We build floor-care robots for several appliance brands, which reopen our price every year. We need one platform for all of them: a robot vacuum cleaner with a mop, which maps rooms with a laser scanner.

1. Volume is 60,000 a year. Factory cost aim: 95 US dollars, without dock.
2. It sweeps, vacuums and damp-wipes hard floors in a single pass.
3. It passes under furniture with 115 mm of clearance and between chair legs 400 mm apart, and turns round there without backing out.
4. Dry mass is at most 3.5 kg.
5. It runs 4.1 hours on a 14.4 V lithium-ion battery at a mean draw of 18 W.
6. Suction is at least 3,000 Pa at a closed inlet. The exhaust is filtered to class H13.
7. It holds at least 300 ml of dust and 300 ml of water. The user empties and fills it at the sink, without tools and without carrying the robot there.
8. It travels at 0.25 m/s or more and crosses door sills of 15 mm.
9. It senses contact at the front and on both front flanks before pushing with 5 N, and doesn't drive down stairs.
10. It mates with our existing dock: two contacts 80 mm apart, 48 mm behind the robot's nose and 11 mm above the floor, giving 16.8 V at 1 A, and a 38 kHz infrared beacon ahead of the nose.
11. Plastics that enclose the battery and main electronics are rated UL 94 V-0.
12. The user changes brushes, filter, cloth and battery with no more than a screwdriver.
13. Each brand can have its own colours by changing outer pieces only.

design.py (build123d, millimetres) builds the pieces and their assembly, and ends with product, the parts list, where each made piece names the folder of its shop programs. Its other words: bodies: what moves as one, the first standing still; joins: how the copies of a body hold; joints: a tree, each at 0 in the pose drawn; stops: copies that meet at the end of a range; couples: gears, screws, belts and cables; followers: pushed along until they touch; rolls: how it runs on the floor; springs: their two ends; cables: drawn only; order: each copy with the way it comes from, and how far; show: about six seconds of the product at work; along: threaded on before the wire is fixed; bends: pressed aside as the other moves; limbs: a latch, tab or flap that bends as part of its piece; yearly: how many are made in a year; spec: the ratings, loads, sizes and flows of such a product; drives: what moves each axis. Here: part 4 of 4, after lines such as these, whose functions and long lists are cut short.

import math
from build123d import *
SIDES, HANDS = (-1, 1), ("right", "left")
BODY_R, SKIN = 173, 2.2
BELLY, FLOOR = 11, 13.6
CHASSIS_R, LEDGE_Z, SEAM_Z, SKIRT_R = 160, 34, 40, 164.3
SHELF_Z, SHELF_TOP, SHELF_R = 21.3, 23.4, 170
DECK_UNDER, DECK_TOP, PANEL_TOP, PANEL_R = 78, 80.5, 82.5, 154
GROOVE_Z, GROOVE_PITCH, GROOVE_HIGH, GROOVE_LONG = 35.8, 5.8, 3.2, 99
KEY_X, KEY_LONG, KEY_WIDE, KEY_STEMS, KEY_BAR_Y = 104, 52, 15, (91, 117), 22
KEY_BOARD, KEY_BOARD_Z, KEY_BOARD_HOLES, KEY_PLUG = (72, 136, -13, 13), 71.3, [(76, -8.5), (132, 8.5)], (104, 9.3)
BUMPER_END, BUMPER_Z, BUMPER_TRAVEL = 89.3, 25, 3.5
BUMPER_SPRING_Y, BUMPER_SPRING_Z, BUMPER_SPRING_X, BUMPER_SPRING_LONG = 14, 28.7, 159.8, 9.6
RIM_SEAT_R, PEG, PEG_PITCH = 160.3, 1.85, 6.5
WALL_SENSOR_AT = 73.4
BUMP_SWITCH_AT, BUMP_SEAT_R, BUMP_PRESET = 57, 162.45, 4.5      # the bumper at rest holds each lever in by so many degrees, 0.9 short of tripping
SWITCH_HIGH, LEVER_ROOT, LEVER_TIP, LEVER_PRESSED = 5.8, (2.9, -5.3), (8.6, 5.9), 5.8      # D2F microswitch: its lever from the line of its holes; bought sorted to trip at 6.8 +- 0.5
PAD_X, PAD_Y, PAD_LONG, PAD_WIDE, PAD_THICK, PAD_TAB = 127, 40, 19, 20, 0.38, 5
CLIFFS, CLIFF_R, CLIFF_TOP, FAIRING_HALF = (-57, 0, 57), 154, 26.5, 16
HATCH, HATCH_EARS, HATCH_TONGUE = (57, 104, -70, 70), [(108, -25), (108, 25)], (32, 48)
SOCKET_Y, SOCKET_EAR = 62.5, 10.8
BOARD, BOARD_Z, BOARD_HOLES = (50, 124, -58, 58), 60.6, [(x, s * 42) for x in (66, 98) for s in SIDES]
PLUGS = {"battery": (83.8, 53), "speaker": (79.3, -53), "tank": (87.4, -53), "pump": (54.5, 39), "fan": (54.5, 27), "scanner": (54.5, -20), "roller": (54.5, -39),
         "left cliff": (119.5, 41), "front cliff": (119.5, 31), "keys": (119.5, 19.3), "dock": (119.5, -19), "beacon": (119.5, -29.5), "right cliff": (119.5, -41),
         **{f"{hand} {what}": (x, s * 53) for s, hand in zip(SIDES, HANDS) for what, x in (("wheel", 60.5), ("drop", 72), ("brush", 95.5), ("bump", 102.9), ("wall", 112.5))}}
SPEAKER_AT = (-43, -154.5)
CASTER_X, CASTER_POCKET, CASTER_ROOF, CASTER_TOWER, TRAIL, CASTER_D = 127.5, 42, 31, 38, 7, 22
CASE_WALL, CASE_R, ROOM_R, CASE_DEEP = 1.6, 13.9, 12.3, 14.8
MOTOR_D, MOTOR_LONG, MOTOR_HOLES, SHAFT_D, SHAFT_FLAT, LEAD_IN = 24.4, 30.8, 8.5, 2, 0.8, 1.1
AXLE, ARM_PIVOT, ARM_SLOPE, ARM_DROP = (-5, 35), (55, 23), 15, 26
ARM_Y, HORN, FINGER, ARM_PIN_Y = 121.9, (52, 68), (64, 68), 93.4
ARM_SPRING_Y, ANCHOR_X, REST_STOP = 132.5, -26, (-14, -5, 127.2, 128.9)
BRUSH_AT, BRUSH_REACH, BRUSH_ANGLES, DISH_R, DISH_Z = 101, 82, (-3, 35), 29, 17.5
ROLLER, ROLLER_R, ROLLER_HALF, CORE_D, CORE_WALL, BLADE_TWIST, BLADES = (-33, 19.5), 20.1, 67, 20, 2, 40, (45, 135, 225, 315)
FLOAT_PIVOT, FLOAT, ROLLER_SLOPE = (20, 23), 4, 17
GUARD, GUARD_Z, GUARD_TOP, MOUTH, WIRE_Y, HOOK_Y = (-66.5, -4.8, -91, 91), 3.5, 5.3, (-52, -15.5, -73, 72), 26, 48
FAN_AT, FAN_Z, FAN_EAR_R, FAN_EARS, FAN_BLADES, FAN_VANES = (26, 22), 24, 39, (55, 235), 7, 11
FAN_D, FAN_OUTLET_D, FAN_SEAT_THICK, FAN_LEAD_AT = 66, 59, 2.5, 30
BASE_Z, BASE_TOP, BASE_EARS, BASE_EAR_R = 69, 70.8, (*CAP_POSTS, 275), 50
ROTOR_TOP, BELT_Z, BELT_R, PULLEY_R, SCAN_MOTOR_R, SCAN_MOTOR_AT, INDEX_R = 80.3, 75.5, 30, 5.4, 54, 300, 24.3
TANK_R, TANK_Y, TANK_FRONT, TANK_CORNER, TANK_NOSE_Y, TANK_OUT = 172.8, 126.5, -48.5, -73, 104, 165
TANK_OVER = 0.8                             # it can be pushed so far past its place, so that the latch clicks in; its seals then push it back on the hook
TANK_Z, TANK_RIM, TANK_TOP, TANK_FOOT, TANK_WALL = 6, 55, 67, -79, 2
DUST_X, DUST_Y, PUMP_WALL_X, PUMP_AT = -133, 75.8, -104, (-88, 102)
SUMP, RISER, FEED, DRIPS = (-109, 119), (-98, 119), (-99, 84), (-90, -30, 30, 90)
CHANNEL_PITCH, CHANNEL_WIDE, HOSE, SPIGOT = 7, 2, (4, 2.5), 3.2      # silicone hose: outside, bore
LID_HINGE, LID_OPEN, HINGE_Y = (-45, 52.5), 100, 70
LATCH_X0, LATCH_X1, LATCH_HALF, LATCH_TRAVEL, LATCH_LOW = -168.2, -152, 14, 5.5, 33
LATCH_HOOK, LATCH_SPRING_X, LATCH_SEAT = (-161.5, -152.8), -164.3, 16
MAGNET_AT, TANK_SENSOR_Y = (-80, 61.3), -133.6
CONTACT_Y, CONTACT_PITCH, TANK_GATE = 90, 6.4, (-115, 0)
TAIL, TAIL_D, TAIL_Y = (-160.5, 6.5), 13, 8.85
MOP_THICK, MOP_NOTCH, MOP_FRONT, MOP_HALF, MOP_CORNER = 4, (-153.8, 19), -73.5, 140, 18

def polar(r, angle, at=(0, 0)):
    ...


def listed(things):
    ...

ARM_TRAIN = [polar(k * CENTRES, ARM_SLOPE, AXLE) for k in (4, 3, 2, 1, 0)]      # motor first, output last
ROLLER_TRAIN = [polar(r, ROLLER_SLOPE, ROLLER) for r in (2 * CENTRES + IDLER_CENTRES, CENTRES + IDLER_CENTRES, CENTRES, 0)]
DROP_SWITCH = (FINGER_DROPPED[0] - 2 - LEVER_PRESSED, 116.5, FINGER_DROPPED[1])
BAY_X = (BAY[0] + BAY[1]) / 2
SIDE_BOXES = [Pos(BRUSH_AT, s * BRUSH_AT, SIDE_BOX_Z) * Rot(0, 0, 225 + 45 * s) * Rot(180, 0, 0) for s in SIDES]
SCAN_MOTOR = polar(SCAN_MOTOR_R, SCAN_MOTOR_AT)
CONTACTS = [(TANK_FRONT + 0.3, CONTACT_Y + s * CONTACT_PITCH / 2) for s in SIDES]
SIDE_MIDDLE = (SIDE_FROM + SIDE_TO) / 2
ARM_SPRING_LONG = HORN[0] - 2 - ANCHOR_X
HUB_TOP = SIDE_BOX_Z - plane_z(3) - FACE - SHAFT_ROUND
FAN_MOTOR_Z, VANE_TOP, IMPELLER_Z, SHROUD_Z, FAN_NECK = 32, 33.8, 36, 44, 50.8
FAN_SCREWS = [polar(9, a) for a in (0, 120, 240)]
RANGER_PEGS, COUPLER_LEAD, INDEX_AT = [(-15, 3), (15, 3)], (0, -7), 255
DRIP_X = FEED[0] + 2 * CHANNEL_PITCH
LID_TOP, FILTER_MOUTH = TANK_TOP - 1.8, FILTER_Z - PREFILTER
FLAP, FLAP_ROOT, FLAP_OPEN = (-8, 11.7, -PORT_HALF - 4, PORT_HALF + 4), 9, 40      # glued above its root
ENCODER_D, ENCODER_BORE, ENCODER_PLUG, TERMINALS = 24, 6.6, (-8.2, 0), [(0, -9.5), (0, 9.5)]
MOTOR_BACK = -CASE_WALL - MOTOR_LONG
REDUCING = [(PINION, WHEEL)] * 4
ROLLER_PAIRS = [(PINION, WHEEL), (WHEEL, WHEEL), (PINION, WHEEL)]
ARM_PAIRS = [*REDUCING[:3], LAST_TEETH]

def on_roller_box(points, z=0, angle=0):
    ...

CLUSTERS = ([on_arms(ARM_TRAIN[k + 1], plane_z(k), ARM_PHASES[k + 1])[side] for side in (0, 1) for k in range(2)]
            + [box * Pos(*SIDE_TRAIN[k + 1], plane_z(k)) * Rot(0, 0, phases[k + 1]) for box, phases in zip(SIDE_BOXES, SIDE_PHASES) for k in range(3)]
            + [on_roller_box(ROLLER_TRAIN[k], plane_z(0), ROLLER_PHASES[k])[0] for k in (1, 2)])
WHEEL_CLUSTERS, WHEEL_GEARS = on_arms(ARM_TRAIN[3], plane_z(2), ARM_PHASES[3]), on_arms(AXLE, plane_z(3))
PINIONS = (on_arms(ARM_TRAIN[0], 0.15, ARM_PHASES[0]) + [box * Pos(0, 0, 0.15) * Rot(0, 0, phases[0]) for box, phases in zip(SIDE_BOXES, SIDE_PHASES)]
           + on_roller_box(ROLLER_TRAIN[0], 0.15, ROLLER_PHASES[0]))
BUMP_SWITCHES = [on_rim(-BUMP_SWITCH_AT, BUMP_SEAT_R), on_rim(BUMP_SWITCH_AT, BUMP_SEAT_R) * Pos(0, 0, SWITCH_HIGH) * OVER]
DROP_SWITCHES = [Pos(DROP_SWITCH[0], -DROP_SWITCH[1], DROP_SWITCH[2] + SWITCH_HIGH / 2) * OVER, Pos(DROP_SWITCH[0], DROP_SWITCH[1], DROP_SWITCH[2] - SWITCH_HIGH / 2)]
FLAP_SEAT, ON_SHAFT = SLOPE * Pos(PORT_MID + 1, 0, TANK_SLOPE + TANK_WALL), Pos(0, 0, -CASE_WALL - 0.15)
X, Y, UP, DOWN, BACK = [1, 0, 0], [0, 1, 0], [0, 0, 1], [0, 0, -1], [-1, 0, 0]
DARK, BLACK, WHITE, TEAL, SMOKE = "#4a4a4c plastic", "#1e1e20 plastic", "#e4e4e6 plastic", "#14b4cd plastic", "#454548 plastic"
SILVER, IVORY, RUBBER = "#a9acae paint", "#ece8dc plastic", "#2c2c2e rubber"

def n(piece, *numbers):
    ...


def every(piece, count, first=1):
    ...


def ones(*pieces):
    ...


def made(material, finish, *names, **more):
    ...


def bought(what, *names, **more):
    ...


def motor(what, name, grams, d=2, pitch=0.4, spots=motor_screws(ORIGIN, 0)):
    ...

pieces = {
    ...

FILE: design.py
    **made("ABS", TEAL, "Roller guard", "Roller tube", "Drive plug", "Idle plug", "Bearing cap", "Scanner drum"),
    **made("PC", SMOKE, "Tank body", "Tank deck", "Tank sole", "Bin lid", "Filter cover"),
    **made("PC", "#dde5ec plastic", "Top panel"),
    **made("PC-ABS V0", "#dde5ec plastic", "Key"),
    **made("PC", "#141416 plastic", "Front window"),
    **made("ABS", IVORY, "Impeller", "Impeller shroud"),
    **made("acetal (POM)", IVORY, "Cluster gear", "Output gear", "Wheel cluster", "Wheel gear"),
    **made("acetal (POM)", TEAL, "Caster body", "Tank latch"),
    **made("acetal (POM)", BLACK, "Tail wheel"),
    **made("PA6", BLACK, "Caster roller", "Side gear base"),
    **made("PA6", TEAL, "Brush hub"),
    **made("TPE", "#4c4c4e rubber", "Tyre", "Rub strip"),
    **made("rubber EPDM", RUBBER, "Inlet seal"),
    **made("rubber NR", RUBBER, "Roller blade", "Guard lip", "Inlet flap"),
    **made("silicone", "#14b4cd rubber", "Fill plug"),
    **made("foam", "black foam", "Battery foam", "Fan seat", "Outlet seal", "Fan seal", "Lid seal", "Filter seal", "Foam filter"),
    **made("brass C360", "brass", "Pinion", "Scanner pulley"),
    **made("brass C260", "nickel", "Charging pad", set=True),
    **made("cold-heading steel C10C", "zinc steel", "Caster stem", "Wheel axle"),
    **made("stainless steel 304", "stainless steel", "Guard wire", "Latch spring"),
    **made("spring steel", "steel", "Arm spring", "Bumper spring"),
    **made("FR4", "green", "Main board", "Key board", "Encoder board"),
    **bought("TAPPING 2.9x9.5", "Hatch screw", "Side panel screw", "Cover screw", "Side drive screw", "Scanner screw"),
    **bought("TAPPING 2.2x6.5", "Main board screw", "Key board screw", "Bumper screw", "Arm lid screw", "Side case screw", "Hood screw", "Clamp screw", "Brush screw",
             "Roller drive screw", "Roller lid screw", "Duct screw", "Drum screw", "Turret screw", "Socket screw", "Exhaust screw", "Fan screw"),
    **bought("TAPPING 1.9x10", "Drop switch screw"),
    **bought("ISO7045 M3x5", "Motor screw"), **bought("ISO7045 M2x4", "Small motor screw", "Fan motor screw"),      # with a locking patch
    **bought("ISO2338 2x12", "Gear pin", "Wheel cluster pin", "Lid pin"), **bought("ISO2338 4x50", "Arm pin"), **bought("ISO2338 2x30", "Tail axle"),      # the tank's pins in A1 stainless
    **bought("knurled pin 3 x 30 for plastics", "Caster axle", finish="stainless steel", material="stainless steel 303", grams=1.7),
    **bought("knurled pin 3 m6 x 16 for plastics", "Roller pin", finish="stainless steel", material="stainless steel 303", grams=0.9),
    **bought("BEARING 686", "Output bearing outer ring", "Output bearing inner ring"),
    **bought("BEARING 623", "Roller bearing outer ring", "Roller bearing inner ring"),
    **bought("ball bearing MR85ZZ 5 x 8 x 2.5", "Stub bearing outer ring", "Stub bearing inner ring", finish="steel", material="bearing steel 100Cr6", grams=0.2),
    **bought("oiled sintered bronze bush 4 x 6 x 3", "Axle bush", finish="bronze", material="sintered bronze", grams=0.3),
    **bought("rubber grommet, bore 4.7, for a hole of 6.8 in 1.6", "Fan grommet", finish=RUBBER, material="rubber", grams=0.3),
    **bought("large washer DIN 9021 2.7 x 8 x 0.8", "Fan washer", finish="zinc steel", material="steel", grams=0.3),
    **bought("MAGNET 6x2", "Tank magnet"),
    **bought("Hall switch module 3.3 V, 3 mT", "Tank sensor", finish=BLACK, grams=1),
    **bought("BEARING 6805", "Scanner bearing outer ring", "Scanner bearing inner ring"),
    **motor("DC motor RK-370 12 V 3 W 5300 rpm, rear shaft for the encoder, suppressed", "Wheel motor", 52, 3, 0.5),
    **motor("DC motor RS-370 14.4 V 9 W 9700 rpm, suppressed", "Roller motor", 58, 3, 0.5),
    **motor("DC motor RC-320 12 V 1 W 9000 rpm, suppressed", "Side motor", 30),
    **motor("DC motor RF-300 5 V 0.3 W 1800 rpm, suppressed", "Scanner motor", 22),
    **motor("brushless fan motor 14.4 V 35 W 26000 rpm, knurled shaft, with driver and Hall speed sensor", "Fan motor", 48, spots=FAN_SCREWS),
    **bought("Li-ion battery pack 14.4 V 5.8 Ah, 4S2P 18650, with protection and thermistor", "Battery pack", finish="#2a62b8 plastic", grams=400),
    **bought("blind-mate battery connector socket, 3 poles, 8 A", "Battery socket", finish=BLACK, grams=2),
    **bought("encoder magnet disc 12 x 2, 8 poles", "Encoder magnet", finish="#303030 plastic", material="ferrite", grams=1),
    **bought("infrared cliff sensor 3.3 V", "Cliff sensor", finish=BLACK, grams=3),
    **bought("time-of-flight wall sensor 3.3 V, I2C", "Wall sensor", finish="#3a3a3c plastic", grams=4),
    **bought("infrared receiver module 3.3 V 38 kHz, two eyes", "Dock receiver", finish=BLACK, grams=2),
    **bought("lever microswitch D2F 30 V 0.1 A", "Bumper switch", "Drop switch", finish=BLACK, grams=1),
    **bought("lever microswitch D2F 30 V 0.1 A", "Bumper switch lever", "Drop switch lever", finish="stainless steel", material="stainless spring steel 301", grams=0.1),
    **bought("speaker 15 mm 8 ohm 0.5 W", "Speaker", finish=BLACK, grams=3),
    **bought("laser ranging module 5 V 1 W, class 1, 8 m", "Laser ranger", finish=BLACK, grams=24),
    **bought("rotary inductive coupler 5 V 1.5 W with optical data link", "Coupler stator", "Coupler rotor", finish=BLACK, grams=4),
    **bought("slotted optical encoder sensor 3.3 V", "Index sensor", finish=BLACK, grams=0.5),
    **bought("square rubber belt 1.2 x 67", "Scanner belt", finish=RUBBER, material="rubber", grams=0.5),      # stretched 9 % on its pulleys
    **bought("nylon bristle tuft 0.2 x 65", "Bristle tuft", finish="#232325 plastic", material="PA6", grams=0.5, flexible=True),
    **bought("microfibre mop cloth with hook-and-loop back", "Mop cloth", finish="#19b5cf fabric", material="fabric", grams=24),
    **bought("pleated HEPA H13 filter 120 x 50 x 11 with pull tab", "HEPA filter", finish="#f2f2ee plastic", material="paper", grams=14),
    **bought("diaphragm water pump 5 V 0.6 W with check valves", "Water pump", finish=IVORY, grams=16),
    **bought("spring contact pin 2 A, gold-plated", "Spring contact", finish="gold", material="brass", grams=0.6),
    **bought("spring contact pin 2 A, gold-plated", "Spring contact plunger", finish="gold", material="brass", grams=0.1),
    **bought("contact pad 2 A, gold-plated", "Tank contact", finish="gold", material="brass", grams=0.7),
}

bodies, joints, couples, joins, followers = {"frame": ["Chassis-1"]}, [], [], [], []


def hinge(name, on, at, axis, members, **more):
    bodies[name] = members
    joints.append({"name": name, "type": "hinge", "on": on, "moves": name, "at": list(at), "axis": axis, **more})


def join(kind, first, others):      # every weld is ultrasonic, on an energy director or a stud
    joins.extend([first, other, kind] for other in listed(others))


def gear_train(name, on, axis, driver, unit, clusters, pairs, shaft, extra=()):
    """Hinges and couples from the output gear of a train back to its motor; clusters are (copy, place)."""
    drive = name
    for k, (za, zb) in reversed(list(enumerate(pairs))):
        copy, place = clusters[k - 1] if k else (f"Pinion-{unit}", PINIONS[unit - 1])
        follows = f"{name} gear {k}" if k else f"{name} rotor"
        hinge(follows, on, place.position, axis, [copy] if k else [copy, shaft, *extra])
        couples.append({"follows": follows, "drive": drive, "ratio": -zb / za, "between": [copy, driver]})
        drive, driver = follows, copy
    join("glue", shaft, [f"Pinion-{unit}", *extra])        # the flat drives the pinion; retaining compound keeps it on


def clusters_from(number, count):
    return [(f"Cluster gear-{k}", CLUSTERS[k - 1]) for k in range(number, number + count)]


def switch_lever(name, lever, place, pressed_by, preset=0):
    """The lever of a bought switch, which the switch's own spring pushes out."""
    hinge(name, "frame", (place * Pos(*LEVER_ROOT, SWITCH_HIGH / 2)).position, [round(c) for c in place.z_axis.direction], [lever], range=[-preset, 17 - preset])
    followers.append({"joint": name, "between": [lever, pressed_by], "toward": -1})


def put(things, way, travel, **more):
    return {"put": listed(things), "from": way, "travel": travel, **more}


def first(things):
    return {"put": listed(things)}


def group(name, *steps):
    return {"group": name, "steps": list(steps)}


arm_groups, side_groups, hood_groups, brush_groups, stops, springs = [], [], [], [], [], []
for k, s, hand in zip((1, 2), SIDES, HANDS):
    # drive wheel on its sprung arm
    arm, wheel, out, inward = f"{hand} arm", f"{hand} wheel", [0, s, 0], [0, -s, 0]
    case, lid, hood = (f"{hand.title()} {part}-1" for part in ("arm case", "arm lid", "wheel hood"))
    clusters, pins = [*clusters_from(2 * k - 1, 2), (f"Wheel cluster-{k}", WHEEL_CLUSTERS[k - 1])], [*every("Gear pin", 2, 2 * k - 1), f"Wheel cluster pin-{k}"]
    lid_screws, held = every("Arm lid screw", 3, 3 * k - 2), every("Motor screw", 2, 2 * k - 1)
    can, shaft, board, magnet, pin, outer, inner, output, hub, tyre, axle, bush, spring, switch, lever = (f"{part}-{k}" for part in (
        "Wheel motor", "Wheel motor shaft", "Encoder board", "Encoder magnet", "Arm pin", "Output bearing outer ring", "Output bearing inner ring", "Wheel gear", "Wheel hub", "Tyre",
        "Wheel axle", "Axle bush", "Arm spring", "Drop switch", "Drop switch lever"))
    hinge(arm, "frame", (ARM_PIVOT[0], s * ARM_Y, ARM_PIVOT[1]), [0, -1, 0], [case, lid, can, board, outer, bush, *pins, *lid_screws, *held], range=[0, ARM_DROP], lifted=True, holds_by="load")
    hinge(wheel, arm, (AXLE[0], s * ARM_Y, AXLE[1]), Y, [output, inner, hub, tyre, axle])
    gear_train(wheel, arm, Y, output, k, clusters, ARM_PAIRS, shaft, [magnet])
    join("press", axle, [output, hub])
    join("press", lid, bush)
    join("overmould", tyre, hub)
    join("solder", can, board)
    stops += [{"joint": arm, "at": at, "between": [case, hood]} for at in (0, ARM_DROP)]
    springs.append({"copy": spring, "from": ["frame", [ANCHOR_X, s * ARM_SPRING_Y, HORN[1]]], "to": [arm, [ANCHOR_X + ARM_SPRING_LONG, s * ARM_SPRING_Y, HORN[1]]]})
    switch_lever(f"{hand} drop lever", lever, DROP_SWITCHES[k - 1], case)
    switch_lever(f"{hand} bump lever", f"Bumper switch lever-{k}", BUMP_SWITCHES[k - 1], "Bumper shell-1", BUMP_PRESET)
    arm_groups.append(group(arm, first(case), put([can, shaft], inward, 20), put(held, out, 25), put(f"Pinion-{k}", out, 25), put([outer, inner], out, 25), put(pins, out, 25),
                            *[put(copy, out, 25) for copy, _ in clusters], group(f"{hand} axle", first(axle), put(output, inward, 35)), put(f"@{hand} axle", out, 45),
                            group(f"{hand} lid", first(lid), put(bush, inward, 12)), put(f"@{hand} lid", out, 20), put(lid_screws, out, 12), put(pin, out, 55),
                            put(board, inward, 12), put(magnet, inward, 10), group(wheel, first(hub), put(tyre, inward, 25)),      # the tyre is moulded on
                            put("@" + wheel, inward, 40)))
    hood_groups.append(group(f"{hand} hood", first(hood), put([switch, lever], DOWN, 50), put(f"Drop switch screw-{k}", DOWN, 55)))
    # side brush
    brush, clusters, pins, held, tufts = f"{hand} brush", clusters_from(3 * k + 2, 3), every("Gear pin", 3, 3 * k + 2), every("Small motor screw", 2, 2 * k - 1), every("Bristle tuft", 3, 3 * k - 2)
    case, base, can, shaft, hub, bolt = (f"{part}-{k}" for part in ("Side gear case", "Side gear base", "Side motor", "Side motor shaft", "Brush hub", "Brush screw"))
    output = f"Output gear-{k}"
    hinge(brush, "frame", (BRUSH_AT, s * BRUSH_AT, HUB_TOP), [0, 0, -s], [output, hub, bolt, *tufts])
    gear_train(brush, "frame", [0, 0, -s], output, k + 2, clusters, REDUCING, shaft)
    join("overmould", hub, tufts)
    side_groups.append(group(f"{hand} side drive", first(case), put([can, shaft], UP, 15), put(held, DOWN, 25), put(f"Pinion-{k + 2}", DOWN, 25), put(pins, DOWN, 25),
                             *[put(copy, DOWN, 25) for copy, _ in clusters], put(output, DOWN, 25), put(base, DOWN, 30), put(every("Side case screw", 2, 2 * k - 1), DOWN, 15)))
    brush_groups.append(group(brush, first(hub), *[put(tuft, [*polar(math.sqrt(3), BRUSH_ANGLES[k - 1] + 120 * t), -1], 10) for t, tuft in enumerate(tufts)]))      # the tufts lie in the mould
    springs.append({"copy": f"Bumper spring-{k}", "from": ["frame", [BUMPER_SPRING_X, s * BUMPER_SPRING_Y, BUMPER_SPRING_Z]],
                    "to": ["bumper", [BUMPER_SPRING_X + BUMPER_SPRING_LONG, s * BUMPER_SPRING_Y, BUMPER_SPRING_Z]]})

# caster
hinge("caster", "frame", (CASTER_X, 0, CASTER_ROOF), UP, ones("Caster body", "Caster axle"))
hinge("caster roller", "caster", (CASTER_X - TRAIL, 0, CASTER_D / 2), Y, ones("Caster roller"))
join("press", "Caster body-1", "Caster axle-1")
join("snap", "Chassis-1", "Caster stem-1")

# floating roller unit
hinge("roller unit", "frame", (FLOAT_PIVOT[0], 0, FLOAT_PIVOT[1]), Y, [
    *ones("Roller housing", "Roller gear case", "Roller gear lid", "Roller motor", "Inlet seal", "Roller bearing outer ring", "Bearing cap", "Roller guard", "Guard lip", "Stub bearing outer ring"), "Output bearing outer ring-3",
    *every("Roller drive screw", 2), *every("Roller lid screw", 3), *every("Gear pin", 2, 11), *every("Motor screw", 2, 5), *every("Guard wire", 2)], range=[0, FLOAT], holds_by="load")
hinge("roller", "roller unit", (ROLLER[0], 0, ROLLER[1]), Y, [
    "Output gear-3", "Output bearing inner ring-3", *ones("Stub bearing inner ring", "Roller tube", "Drive plug", "Idle plug", "Roller pin", "Roller bearing inner ring"), *every("Roller blade", 4)])
gear_train("roller", "roller unit", Y, "Output gear-3", 5, clusters_from(11, 2), ROLLER_PAIRS, "Roller motor shaft-1")
stops += [{"joint": "roller unit", "at": 0, "between": ones("Roller housing", "Chassis")}, {"joint": "roller unit", "at": FLOAT, "between": ones("Roller housing", "Top cover")}]
join("glue", "Roller tube-1", [*every("Roller blade", 4), *ones("Drive plug", "Idle plug")])
join("press", "Roller pin-1", ones("Idle plug", "Roller bearing inner ring"))
join("glue", "Bearing cap-1", "Roller bearing outer ring-1")
join("glue", "Roller guard-1", [*every("Guard wire", 2), "Guard lip-1"])
join("snap", "Roller guard-1", "Roller housing-1")
join("glue", "Roller housing-1", "Inlet seal-1")

# fan
hinge("fan", "frame", (*FAN_AT, FAN_MOTOR_Z), UP, ones("Fan motor shaft", "Impeller", "Impeller shroud"))
join("press", "Fan motor shaft-1", "Impeller-1")
join("weld", "Impeller-1", "Impeller shroud-1")
join("weld", "Vane ring-1", "Fan cover-1")
join("glue", "Fan cover-1", "Fan seal-1")
join("weld", "Air duct-1", "Duct lid-1")
join("glue", "Air duct-1", "Outlet seal-1")

# scanner
hinge("scanner", "frame", (0, 0, BELT_Z), UP, [*ones("Scanner rotor", "Scanner drum", "Laser ranger", "Coupler rotor", "Scanner bearing outer ring"), *every("Drum screw", 3)])
hinge("scanner pulley", "frame", (*SCAN_MOTOR, BELT_Z), UP, ones("Scanner pulley", "Scanner motor shaft"))
couples.append({"follows": "scanner pulley", "drive": "scanner", "between": ones("Scanner pulley", "Scanner rotor"), "belt": "Scanner belt-1"})
join("glue", "Scanner base-1", ones("Scanner bearing inner ring", "Coupler stator", "Index sensor"))
join("glue", "Scanner rotor-1", ones("Scanner bearing outer ring", "Coupler rotor", "Laser ranger"))
join("glue", "Scanner motor shaft-1", "Scanner pulley-1")

bodies["bumper"] = [*ones("Bumper shell", "Bumper crown", "Front window", "Rub strip", "Bumper retainer"), *every("Bumper screw", 10)]
joints.append({"name": "bumper", "type": "slide", "on": "frame", "moves": "bumper", "at": [BODY_R, 0, BUMPER_SPRING_Z], "axis": BACK, "range": [0, BUMPER_TRAVEL]})
stops += [{"joint": "bumper", "at": at, "between": ones("Bumper retainer", "Chassis")} for at in (0, BUMPER_TRAVEL)]
join("weld", "Bumper shell-1", "Bumper crown-1")
join("glue", "Bumper shell-1", "Front window-1")

# tank with its latch, lid and tail wheels
bodies["tank"] = ones("Tank body", "Tank deck", "Tank sole", "Mop cloth", "Fill plug", "Water pump", "Inlet flap", "Latch spring", "Tail axle", "Tank magnet") + every("Tank contact", 2)
bodies["latch"] = ones("Tank latch")
joints += [{"name": "tank", "type": "slide", "on": "frame", "moves": "tank", "at": [-90, 0, TANK_RIM], "axis": BACK, "range": [-TANK_OVER, TANK_OUT], "comes_out": True, "after": {"latch": LATCH_TRAVEL}},
           {"name": "latch", "type": "slide", "on": "tank", "moves": "latch", "at": [-160, 0, TANK_RIM], "axis": DOWN, "range": [0, LATCH_TRAVEL]}]
hinge("bin lid", "tank", (LID_HINGE[0], 0, LID_HINGE[1]), Y, [*ones("Bin lid", "Lid seal", "Foam filter", "HEPA filter", "Filter seal", "Filter cover"), *every("Lid pin", 2)],
      range=[0, LID_OPEN], after={"latch": LATCH_TRAVEL, "tank": TANK_OUT}, holds_by="hand")       # shut, its seal's friction holds it; open, it leans on its stop
for k, s, hand in zip((1, 2), SIDES, HANDS):
    hinge(f"{hand} tail wheel", "tank", (TAIL[0], s * TAIL_Y, TAIL[1]), Y, n("Tail wheel", k))
    contact = f"{hand} contact"      # the plunger of a bought spring contact, which its own spring pushes out
    bodies[contact] = n("Spring contact plunger", k)
    joints.append({"name": contact, "type": "slide", "on": "frame", "moves": contact, "at": [*CONTACTS[k - 1], TANK_RIM + 3], "axis": X, "range": [-1.5, 1]})
    followers.append({"joint": contact, "between": n("Spring contact plunger", k) + n("Tank contact", k), "toward": -1})
springs.append({"copy": "Latch spring-1", "from": ["tank", [LATCH_SPRING_X, 0, LATCH_SEAT]], "to": ["latch", [LATCH_SPRING_X, 0, LATCH_LOW]]})
stops += [{"joint": "tank", "at": -TANK_OVER, "between": ones("Tank deck", "Top cover")}, {"joint": "latch", "at": 0, "between": ones("Tank latch", "Tank deck")}, {"joint": "latch", "at": LATCH_TRAVEL, "between": ones("Tank latch", "Tank body")},
          *[{"joint": "bin lid", "at": at, "between": ones("Bin lid", "Tank body")} for at in (0, LID_OPEN)]]
join("weld", "Tank body-1", ones("Tank deck", "Tank sole"))
join("glue", "Tank sole-1", "Mop cloth-1")      # hook-and-loop tape, from which the cloth peels off for washing
join("glue", "Tank body-1", "Inlet flap-1")
join("glue", "Tank body-1", "Water pump-1")
join("glue", "Tank deck-1", [*every("Tank contact", 2), "Tank magnet-1"])
join("snap", "Tank deck-1", "Fill plug-1")
join("glue", "Bin lid-1", [*every("Lid pin", 2), "Lid seal-1"])
join("weld", "Bin lid-1", "Filter cover-1")
join("glue", "HEPA filter-1", "Filter seal-1")
join("press", "Bin lid-1", ones("Filter seal", "Foam filter"))        # squeezed foam: both pull out by hand

# frame
join("stake", "Chassis-1", every("Charging pad", 2))        # their tabs are folded over the floor
join("glue", "Chassis-1", [*every("Cliff sensor", 3), *ones("Battery foam", "Speaker", "Tank sensor")])
join("weld", "Top cover-1", "Rear rim-1")
join("glue", "Top cover-1", ["Top panel-1", *every("Spring contact", 2)])       # the panel by an adhesive film

join("weld", "Top cover-1", "Key-1")

RIGHT, LEFT = [0, -1, 0], Y
SLOPE_OUT = [-math.sqrt(0.5), 0, math.sqrt(0.5)]
order = [
    first("Chassis-1"), put(every("Charging pad", 2), DOWN, 15), put(every("Cliff sensor", 3), UP, 50), put(ones("Speaker", "Tank sensor"), UP, 50), put("Battery foam-1", DOWN, 50),
    put("Battery socket-1", UP, 20), put(every("Socket screw", 2), UP, 20),
    group("caster", first("Caster body-1"), put("Caster stem-1", DOWN, 45), put("Caster roller-1", DOWN, 25), put("Caster axle-1", LEFT, 40)),
    put("@caster", DOWN, 45),
    group("roller unit", first("Roller gear case-1"), put(ones("Roller motor", "Roller motor shaft"), LEFT, 20), put(every("Motor screw", 2, 5), RIGHT, 20), put("Pinion-5", RIGHT, 20),
          put(["Output bearing outer ring-3", "Output bearing inner ring-3"], RIGHT, 20), put(every("Gear pin", 2, 11), RIGHT, 20), put("Cluster gear-11", RIGHT, 20), put("Cluster gear-12", RIGHT, 20),
          put("Output gear-3", RIGHT, 30), put(ones("Stub bearing outer ring", "Stub bearing inner ring"), RIGHT, 12), put("Roller gear lid-1", RIGHT, 15), put(every("Roller lid screw", 3), RIGHT, 12), put("Roller housing-1", LEFT, 45),
          put(every("Roller drive screw", 2), RIGHT, 20), put("Inlet seal-1", SLOPE_OUT, 20)),
    put("@roller unit", UP, 80),
    *arm_groups, put("@right arm", UP, 90), put("@left arm", UP, 90),
    {"put": every("Pin clamp", 2), "path": [[0, 0, 3], [34, 0, 0], [0, 0, 60]]}, put(every("Clamp screw", 4), UP, 55), put(every("Arm spring", 2), UP, 20),
    *hood_groups, put(["@right hood"], UP, 60), put(["@left hood"], UP, 60), put(every("Hood screw", 6), UP, 60),
    *side_groups, put("@right side drive", UP, 65), put("@left side drive", UP, 65), put(every("Side drive screw", 6), UP, 50),
    group("fan", first("Vane ring-1"), put(ones("Fan motor", "Fan motor shaft"), DOWN, 25), put(every("Fan motor screw", 3), UP, 15),
          group("impeller", first("Impeller-1"), put("Impeller shroud-1", UP, 10)), put("@impeller", UP, 15), put("Fan cover-1", UP, 30), put("Fan seal-1", UP, 10), put(every("Fan grommet", 2), DOWN, 10)),
    put("Fan seat-1", UP, 60), put("@fan", UP, 65), put(every("Fan washer", 2), UP, 50), put(every("Fan screw", 2), UP, 55), put("Exhaust duct-1", UP, 60), put("Exhaust screw-1", UP, 60),
    group("duct", first("Air duct-1"), put("Duct lid-1", UP, 10), put("Outlet seal-1", BACK, 10)), {"put": ["@duct"], "path": [[0, 0, 0.3], [0, -22, 0], [0, 0, 30]]}, put(every("Duct screw", 2), UP, 30),
    put([*every("Wall sensor", 2), "Dock receiver-1"], UP, 40), *[put([f"Bumper switch-{k}", f"Bumper switch lever-{k}"], UP, 40) for k in (1, 2)],
    put("Main board-1", UP, 20), put(every("Main board screw", 4), UP, 20),
    put(ones("Right side panel", "Left side panel"), UP, 60), put(every("Side panel screw", 4), DOWN, 25),
    group("tank", first("Tank body-1"), {"put": ["Inlet flap-1"], "path": [[-1, 0, 1], [-6, 0, 50]]}, put("Water pump-1", UP, 50), put("Latch spring-1", UP, 20), put("Tank latch-1", UP, 25), put("Tank deck-1", UP, 25), put(every("Tank contact", 2), X, 10), put("Tank magnet-1", RIGHT, 10),
          put("Fill plug-1", UP, 10), group("tail", first("Tail axle-1"), put("Tail wheel-1", RIGHT, 12), put("Tail wheel-2", LEFT, 12)), put("@tail", DOWN, 20), put("Tank sole-1", DOWN, 25), put("Mop cloth-1", DOWN, 20),
          group("lid", first("Bin lid-1"), put("Filter cover-1", UP, 15), put("Lid seal-1", DOWN, 15), group("filter", first("HEPA filter-1"), put("Filter seal-1", DOWN, 10)),
                put("@filter", DOWN, 20), put("Foam filter-1", DOWN, 10)),
          put("@lid", UP, 30), put("Lid pin-1", RIGHT, 15), put("Lid pin-2", LEFT, 15)),
    put("@tank", BACK, TANK_OUT),
    group("scanner", first("Scanner base-1"), put(ones("Scanner motor", "Scanner motor shaft"), DOWN, 15), put(every("Small motor screw", 2, 5), UP, 15), put("Scanner pulley-1", UP, 10),
          put(ones("Coupler stator", "Index sensor"), UP, 15), put(ones("Scanner bearing inner ring", "Scanner bearing outer ring"), UP, 15),
          group("head", first("Scanner rotor-1"), put("Coupler rotor-1", DOWN, 15), put("Laser ranger-1", UP, 10), put("Scanner drum-1", UP, 20), put(every("Drum screw", 3), DOWN, 15)),
          put("@head", UP, 15), {"put": ["Scanner belt-1"], "in_place": "wound"},       # the belt is stretched over the head onto its pulleys
          put("Turret cap-1", UP, 35), put(every("Turret screw", 3), DOWN, 15)),
    group("top", first("Top cover-1"), put("Rear rim-1", UP, 20), put("Top panel-1", UP, 10), put("Key-1", DOWN, 45), put("Key board-1", DOWN, 40), put(every("Key board screw", 2), DOWN, 40),
          *[put(n("Spring contact", k) + n("Spring contact plunger", k), DOWN, 25) for k in (1, 2)], put("@scanner", DOWN, 65), put(every("Scanner screw", 4), DOWN, 40)),
    put("@top", UP, 50), put(every("Cover screw", 8), DOWN, 75),
    group("bumper", first("Bumper shell-1"), put("Front window-1", BACK, 70), put("Bumper crown-1", UP, 10), put("Rub strip-1", DOWN, 25), put(every("Bumper spring", 2), BACK, 15)),
    put("@bumper", X, 180), put("Bumper retainer-1", DOWN, 30), put(every("Bumper screw", 10), DOWN, 25),
    put("Battery pack-1", DOWN, 50), put("Battery hatch-1", DOWN, 20, turn={"at": [HATCH[0], 0, BELLY], "axis": Y, "angle": 38}), put(every("Hatch screw", 2), DOWN, 20),
    group("roller", first("Roller tube-1"), put("Drive plug-1", RIGHT, 15), put("Idle plug-1", LEFT, 15),
          *[put(f"Roller blade-{k + 1}", [math.cos(math.radians(a)), 0, -math.sin(math.radians(a))], 20) for k, a in enumerate(BLADES)],
          put("Roller pin-1", LEFT, 20), put(ones("Roller bearing inner ring", "Roller bearing outer ring"), LEFT, 10), put("Bearing cap-1", LEFT, 10)),
    {"put": ["@roller"], "path": [[0, 5.3, 0], [0, 0, -45]]},
    group("guard", first("Roller guard-1"), {"put": ["Guard lip-1"], "path": [[3, 0, 0], [0, 0, 25]]}, put(every("Guard wire", 2), DOWN, 12)), put("@guard", DOWN, 25),
    *brush_groups, put("@right brush", DOWN, 20), put("@left brush", DOWN, 20), put(every("Brush screw", 2), DOWN, 15),
]


def core(d, points, finish, first_on="frame", rest_on="frame"):
    """A cable through points, each heading from the one before it to the one after."""
    points = [Vector(point) for point in points]
    ways = [(points[min(k + 1, len(points) - 1)] - points[max(k - 1, 0)]).normalized() for k in range(len(points))]
    return {"d": d, "finish": finish, "through": [[rest_on if k else first_on, [round(c, 1) for c in point], [round(c, 2) for c in way]] for k, (point, way) in enumerate(zip(points, ways))]}


def apart(at, way, gap=3.2):
    """Two terminals, one to each side of a point."""
    return [Vector(at) + Vector(way).normalized() * (s * gap / 2) for s in SIDES]


def lead(d, starts, points, ends, **on):
    """A black and a red core, side by side from two terminals to two others."""
    line, across, runs = [(starts[0] + starts[1]) / 2, *map(Vector, points), (ends[0] + ends[1]) / 2], starts[1] - starts[0], []
    for before, here, after in zip(line, line[1:], line[2:]):
        way = (after - before).normalized()
        across = (across - way * across.dot(way)).normalized()
        runs.append(apart(here, across, d + 0.3))
    ends = ends if across.dot(ends[1] - ends[0]) > 0 else ends[::-1]
    return [core(d, [spots[k] for spots in (starts, *runs, ends)], colour, **on) for k, colour in enumerate(("black rubber", "red rubber"))]


def to_plug(name, d, starts, *points, pin=0, **on):
    """A lead that arches over into its plug on the main board, pin mm from the middle of the row."""
    (x, y), (px, py, _) = PLUGS[name], points[-1]
    row, y = (X, y) if abs(y) > 50 else (Y, y + pin)
    crest, top = polar(3 * d, math.degrees(math.atan2(py - y, px - x)), (x, y)), HEAVY_PLUG_TOP if name in ("battery", "fan") else PLUG_TOP
    return lead(d, starts, [*points, (*crest, top + 3 * d), (x, y, top)], apart((x, y, BOARD_Z + 1.6), row), **on)


def on_sensor(r, angle, z):
    return apart((*polar(r, angle), z), (*polar(1, angle + 90), 0))


def tags(motor_at, long):
    return [(motor_at * Pos(*at, -long - 2.2)).position for at in TERMINALS]


def hand_of(s, *points):
    return [(x, s * y, z) for x, y, z in points]


# Rails and what they feed; every lead ends in a keyed plug on the main board
#   VBAT 14.4 V, 5 A: the pack, through its socket and the 5 A fuse ("battery", two pins and two wires a pole); charged at 16.8 V, 1 A from the pads through a diode and a P-MOSFET ("dock"),
#       and, with that off, through a resistor that wakes a pack whose protection has opened
#   VSYS 14.4 V, 0.7 A: by diodes from the dock, or from VBAT through the power latch, which the start key sets and the controller holds; let go, the robot is off and draws microamps
#   VM 14.4 V, 4 A: VBAT through a P-MOSFET, which the controller opens to cut the drives when a key or a drop switch tells it to
#       wheel motors: a DRV8870 bridge each, 0.8 A peak ("wheel"); roller, 2 A peak, and side motors, 0.4 A peak: an AO3400A and a shunt each ("roller", "brush")
#       fan: its own driver, 2.4 A, with PWM in and speed out ("fan")
#   +5 V, 1.5 A: TPS5430 from VSYS; coupler and ranger by an AO3401A, scanner motor by an AO3400A ("scanner"); pump by an AO3400A ("pump"); PAM8302A ("speaker")
#   +3.3 V, 0.4 A: AMS1117 from +5 V; STM32, radio, gyro; encoders to timer inputs ("wheel"); index ("scanner"); cliff sensors to the ADC ("cliff"); wall sensors on I2C ("wall");
#       dock receiver ("beacon"), keys ("keys"), tank sensor ("tank"), bumper switches ("bump") and drop switches ("drop") to inputs with pull-ups
PLUG_TOP, (sx, sy, sz), (mx, my), (wx, wy) = BOARD_Z + 1.6 + 8, DROP_SWITCH, SCAN_MOTOR, PUMP_AT
HEAVY_PLUG_TOP = BOARD_Z + 1.6 + 9.8        # mated heights: JST PH 8, JST XH 9.8
encoder, index = polar(ENCODER_PLUG[0], ARM_SLOPE, ARM_TRAIN[0]), polar(INDEX_R, INDEX_AT)
cables = [
    *to_plug("battery", 1.4, apart((BAY_X, SOCKET_Y, BOARD_Z + 3.4), BACK, 6), (BAY_X + 0.5, SOCKET_Y, HEAVY_PLUG_TOP - 1)),
    *[core(1.3, [(PAD_X, s * 32, FLOOR + 0.4), (PAD_X, s * 32, 24), (130, s * 26, 42), (131, 8 * s - 12, 58), (128, y, 71), (x + 4, y, 76), (x, y, HEAVY_PLUG_TOP), (x, y, BOARD_Z + 1.6)], colour)
      for s, colour, (x, y, _) in zip(SIDES, ("black rubber", "red rubber"), apart((*PLUGS["dock"], 0), Y))],
    *to_plug("roller", 1.3, tags(on_roller_box(ROLLER_TRAIN[0], -CASE_WALL, ROLLER_SLOPE)[0], MOTOR_LONG), (18, -39, 37), (28, -34, 45), (43, -38, 56), (45, -39, 68), first_on="roller unit"),
    *to_plug("fan", 1.4, apart((FAN_AT[0], FAN_AT[1] + 9.5, 16.4), X), (37, 31.5, 17), (*polar(26, FAN_LEAD_AT, FAN_AT), 20.8), (*polar(33, FAN_LEAD_AT, FAN_AT), 21), (57.3, 44, 26), (55, 46, 42), (47, 44, 56), (46, 33, 69)),
    *to_plug("scanner", 1, apart((*COUPLER_LEAD, BASE_TOP), X), (*COUPLER_LEAD, 66), (6, -10, 61), (26, -16, 61), (43, -15, 63), (46, -15, 69), pin=5.6),
    *to_plug("scanner", 1, apart((*index, BASE_TOP), (*index, 0)), (*index, 66), (0, -24, 61), (26, -21, 61), (43, -20, 63), (46, -20, 69)),
    *to_plug("scanner", 1, tags(Pos(mx, my, BASE_Z) * Rot(0, 0, SCAN_MOTOR_AT), 12.3), (mx + 3, my + 3, 51), (41, -32, 52), (46, -27, 62), (47, -25, 69), pin=-5.6),
    *lead(1, apart((*COUPLER_LEAD, ROTOR_TOP - 1.5), X), [(*COUPLER_LEAD, ROTOR_TOP + 3)], apart((0, -3, ROTOR_TOP + 7), X), first_on="scanner", rest_on="scanner"),
    *to_plug("keys", 1, apart((*KEY_PLUG, KEY_BOARD_Z + 3), X), (KEY_PLUG[0], 16, KEY_BOARD_Z + 3), (109, 19.3, 73)),
    *to_plug("front cliff", 1, apart((CLIFF_R, 0, CLIFF_TOP + 2), Y), (CLIFF_R - 1, 2, 34), (148, 14, 46), (134, 28, 62), (128, 31, 70)),
    *to_plug("beacon", 1, apart((RIM_SEAT_R - 3.2, 0, 48), Y), (150, -3, 50), (138, -20, 60), (129, -29, 70)),
    *to_plug("speaker", 1, apart((*SPEAKER_AT, SHELF_TOP + 5), X), (-41, -154, 38), (-14, -155, 56), (18, -157.5, 68), (46, -150, 70), (72, -140, 70), (75, -110, 71), (78, -70, 72)),
    *to_plug("pump", 1, apart((TANK_FRONT + 7.3, CONTACT_Y, TANK_RIM + 3), Y, CONTACT_PITCH), (-30, 90, 58), (0, 89, 59), (27, 85, 61), (37, 66, 64), (44, 48, 68)),
    *to_plug("tank", 1, apart((MAGNET_AT[0] + 6.4, TANK_SENSOR_Y, MAGNET_AT[1]), Y), (-67, -131.5, 61), (-56, -135, 61), (-46, -147, 61), (-14, -151, 62), (18, -156.5, 63), (30, -153, 65), (46, -146.5, 66), (70, -145, 66), (75.5, -135, 67), (76, -110, 67), (84, -70, 71)),
    *lead(1, apart((TANK_FRONT - 3.7, CONTACT_Y, TANK_RIM + 3), Y, CONTACT_PITCH), [(-60, 92, 58), (-72, 104, 50), (-85, 116, 30), (wx, wy + 11, 16)], apart((wx, wy + 6.2, 14), X, 4), first_on="tank", rest_on="tank"),
    core(HOSE[0], [(*RISER, 14), (*RISER, 24), (-97, 118, 48), (wx - 6, wy + 10, 58), (wx - 3, wy + 1, 50), (wx - 3, wy, 42)], "clear", "tank", "tank"),       # water to the pump
    core(HOSE[0], [(wx + 3, wy, 42), (wx + 3, wy - 1, 50), (wx, wy - 11, 58), (-95, 85, 48), (*FEED, 24), (*FEED, 14)], "clear", "tank", "tank"),       # and on to the sole
]
for s, hand, box in zip(SIDES, HANDS, SIDE_BOXES):
    cables += [
        *to_plug(f"{hand} wheel", 1.4, apart((encoder[0], s * (ARM_Y + MOTOR_BACK - 1), encoder[1]), UP), *hand_of(s, (encoder[0] + 1, 83, encoder[1]), (50, 75, 50), (52, 68, 58), (55, 64, 68)), first_on=f"{hand} arm"),
        *to_plug(f"{hand} drop", 1, apart((sx, s * (sy - 6.4), sz), X), *hand_of(s, (sx, 106, sz - 1.5), (37, 98, 63), (44, 85, 67), (60, 68, 73))),
        *to_plug(f"{hand} brush", 1.2, tags(box * Pos(0, 0, -CASE_WALL), 18), *hand_of(s, (BRUSH_AT + 4, BRUSH_AT - 4, 72), (96, 78, 73))),
        *to_plug(f"{hand} bump", 1, on_sensor(BUMP_SEAT_R - 3.2, s * BUMP_SWITCH_AT, SEAM_Z + 3), *hand_of(s, (84, 128, 45), (82.5, 117, 51), (83, 100, 54), (88, 82, 57), (99, 69, 63), (103, 64, 70))),
        *to_plug(f"{hand} wall", 1, on_sensor(RIM_SEAT_R - 3.2, s * WALL_SENSOR_AT, 60), *hand_of(s, (54, 146.5, 60), (68, 144, 60), (77, 132, 62), (80, 108, 66), (88, 80, 68), (106, 65, 71))),
        *to_plug(f"{hand} cliff", 1, on_sensor(CLIFF_R, s * CLIFFS[2], CLIFF_TOP + 2), *hand_of(s, (85.5, 127.5, 35), (94, 123, 41), (105, 118, 50), (119, 104, 56), (125, 78, 62), (121.5, 60, 68), (123, 50, 72))),
    ]

product = {
    "name": "Robot vacuum cleaner with mop and laser scanner",
    "yearly": 60000,
    "pieces": pieces,
    "bodies": bodies,
    "joins": joins,
    "joints": joints,
    "stops": stops,
    "couples": couples,
    "springs": springs,
    "followers": followers,
    "bends": [ones("Inlet seal", "Tank body")],
    "limbs": [{"name": "key", "of": "Key-1", "box": [[70, -10, 70], [140, KEY_BAR_Y - 1, 90]], "at": [KEY_X, KEY_BAR_Y - 1, DECK_UNDER - 1.1], "axis": X, "range": [0, 1.6]},
              {"name": "inlet flap", "of": "Inlet flap-1", "box": [[FLAP[0] - 1, FLAP[2] - 1, -1], [FLAP_ROOT, FLAP[3] + 1, 2]], "at": list((FLAP_SEAT * Pos(FLAP_ROOT, 0, 0.25)).position), "axis": Y,
               "range": [0, FLAP_OPEN]}],
    "rolls": {"along": X, "wheels": [["right wheel", "Tyre-1"], ["left wheel", "Tyre-2"], ["caster roller", "Caster roller-1"], ["right tail wheel", "Tail wheel-1"], ["left tail wheel", "Tail wheel-2"]]},
    "drives": [
        *[{"joint": f"{hand} wheel", "by": n("Wheel motor", k) + n("Wheel motor shaft", k), "rated": 0.15, "peak": 0.4, "speed": 480} for k, hand in zip((1, 2), HANDS)],
        *[{"joint": f"{hand} brush", "by": n("Side motor", k) + n("Side motor shaft", k), "rated": 0.03, "peak": 0.1, "speed": 820} for k, hand in zip((1, 2), HANDS)],
        {"joint": "roller", "by": ones("Roller motor", "Roller motor shaft"), "rated": 0.05, "peak": 0.1, "speed": 7200},
        {"joint": "fan", "by": ones("Fan motor", "Fan motor shaft"), "rated": 0.01, "peak": 0.02, "speed": 156000},
        {"joint": "scanner", "by": ones("Scanner motor", "Scanner motor shaft"), "rated": 0.003, "peak": 0.006, "speed": 1980},
    ],
    "cables": cables,
    "order": order,
    "show": [
        {"move": {"scanner": 720, "fan": 1440, "roller": 720, "right brush": 360, "left brush": 360}, "seconds": 1.5, "steady": True},
        {"move": {"roll": 300, "scanner": 1800, "fan": 3600, "roller": 1800, "right brush": 1080, "left brush": 1080}, "seconds": 2.5, "steady": True},
        {"move": {"bumper": BUMPER_TRAVEL}, "seconds": 0.3},
        {"move": {"bumper": 0, "roll": 220, "caster": 180, "scanner": 2160}, "seconds": 0.9},
        {"move": {"latch": LATCH_TRAVEL}, "seconds": 0.3},
        {"move": {"tank": TANK_OUT}, "seconds": 0.8},
        {"move": {"bin lid": LID_OPEN}, "seconds": 0.7},
    ],
    "spec": {"size": [350, 350, 100], "grams": 3100, "volts": 14.4, "watts": 18, "run_hours": 4.1,
             "flows": [{"of": "air", "in": [ROLLER[0] - 12, 0, GUARD_TOP + 1], "out": [-100, 0, FILTER_MOUTH - 2], "open": {"inlet flap": FLAP_OPEN}},      # from the roller to the filter
                       {"of": "air", "in": [-90, 0, LID_TOP - 2], "out": [*polar(BODY_R - 1.8, SIDE_MIDDLE), GROOVE_Z + 2 * GROOVE_PITCH]},        # from the filter through the fan to the exhaust
                       {"of": "water", "in": [*SUMP, TANK_Z + 1], "out": [*RISER, TANK_Z + 4]},        # from the tank to the pump's hose
                       {"of": "water", "in": [*FEED, TANK_Z + 4], "out": [DRIP_X, DRIPS[1], MOP_THICK + 0.6]}]},      # from the pump's hose to a drip hole
}
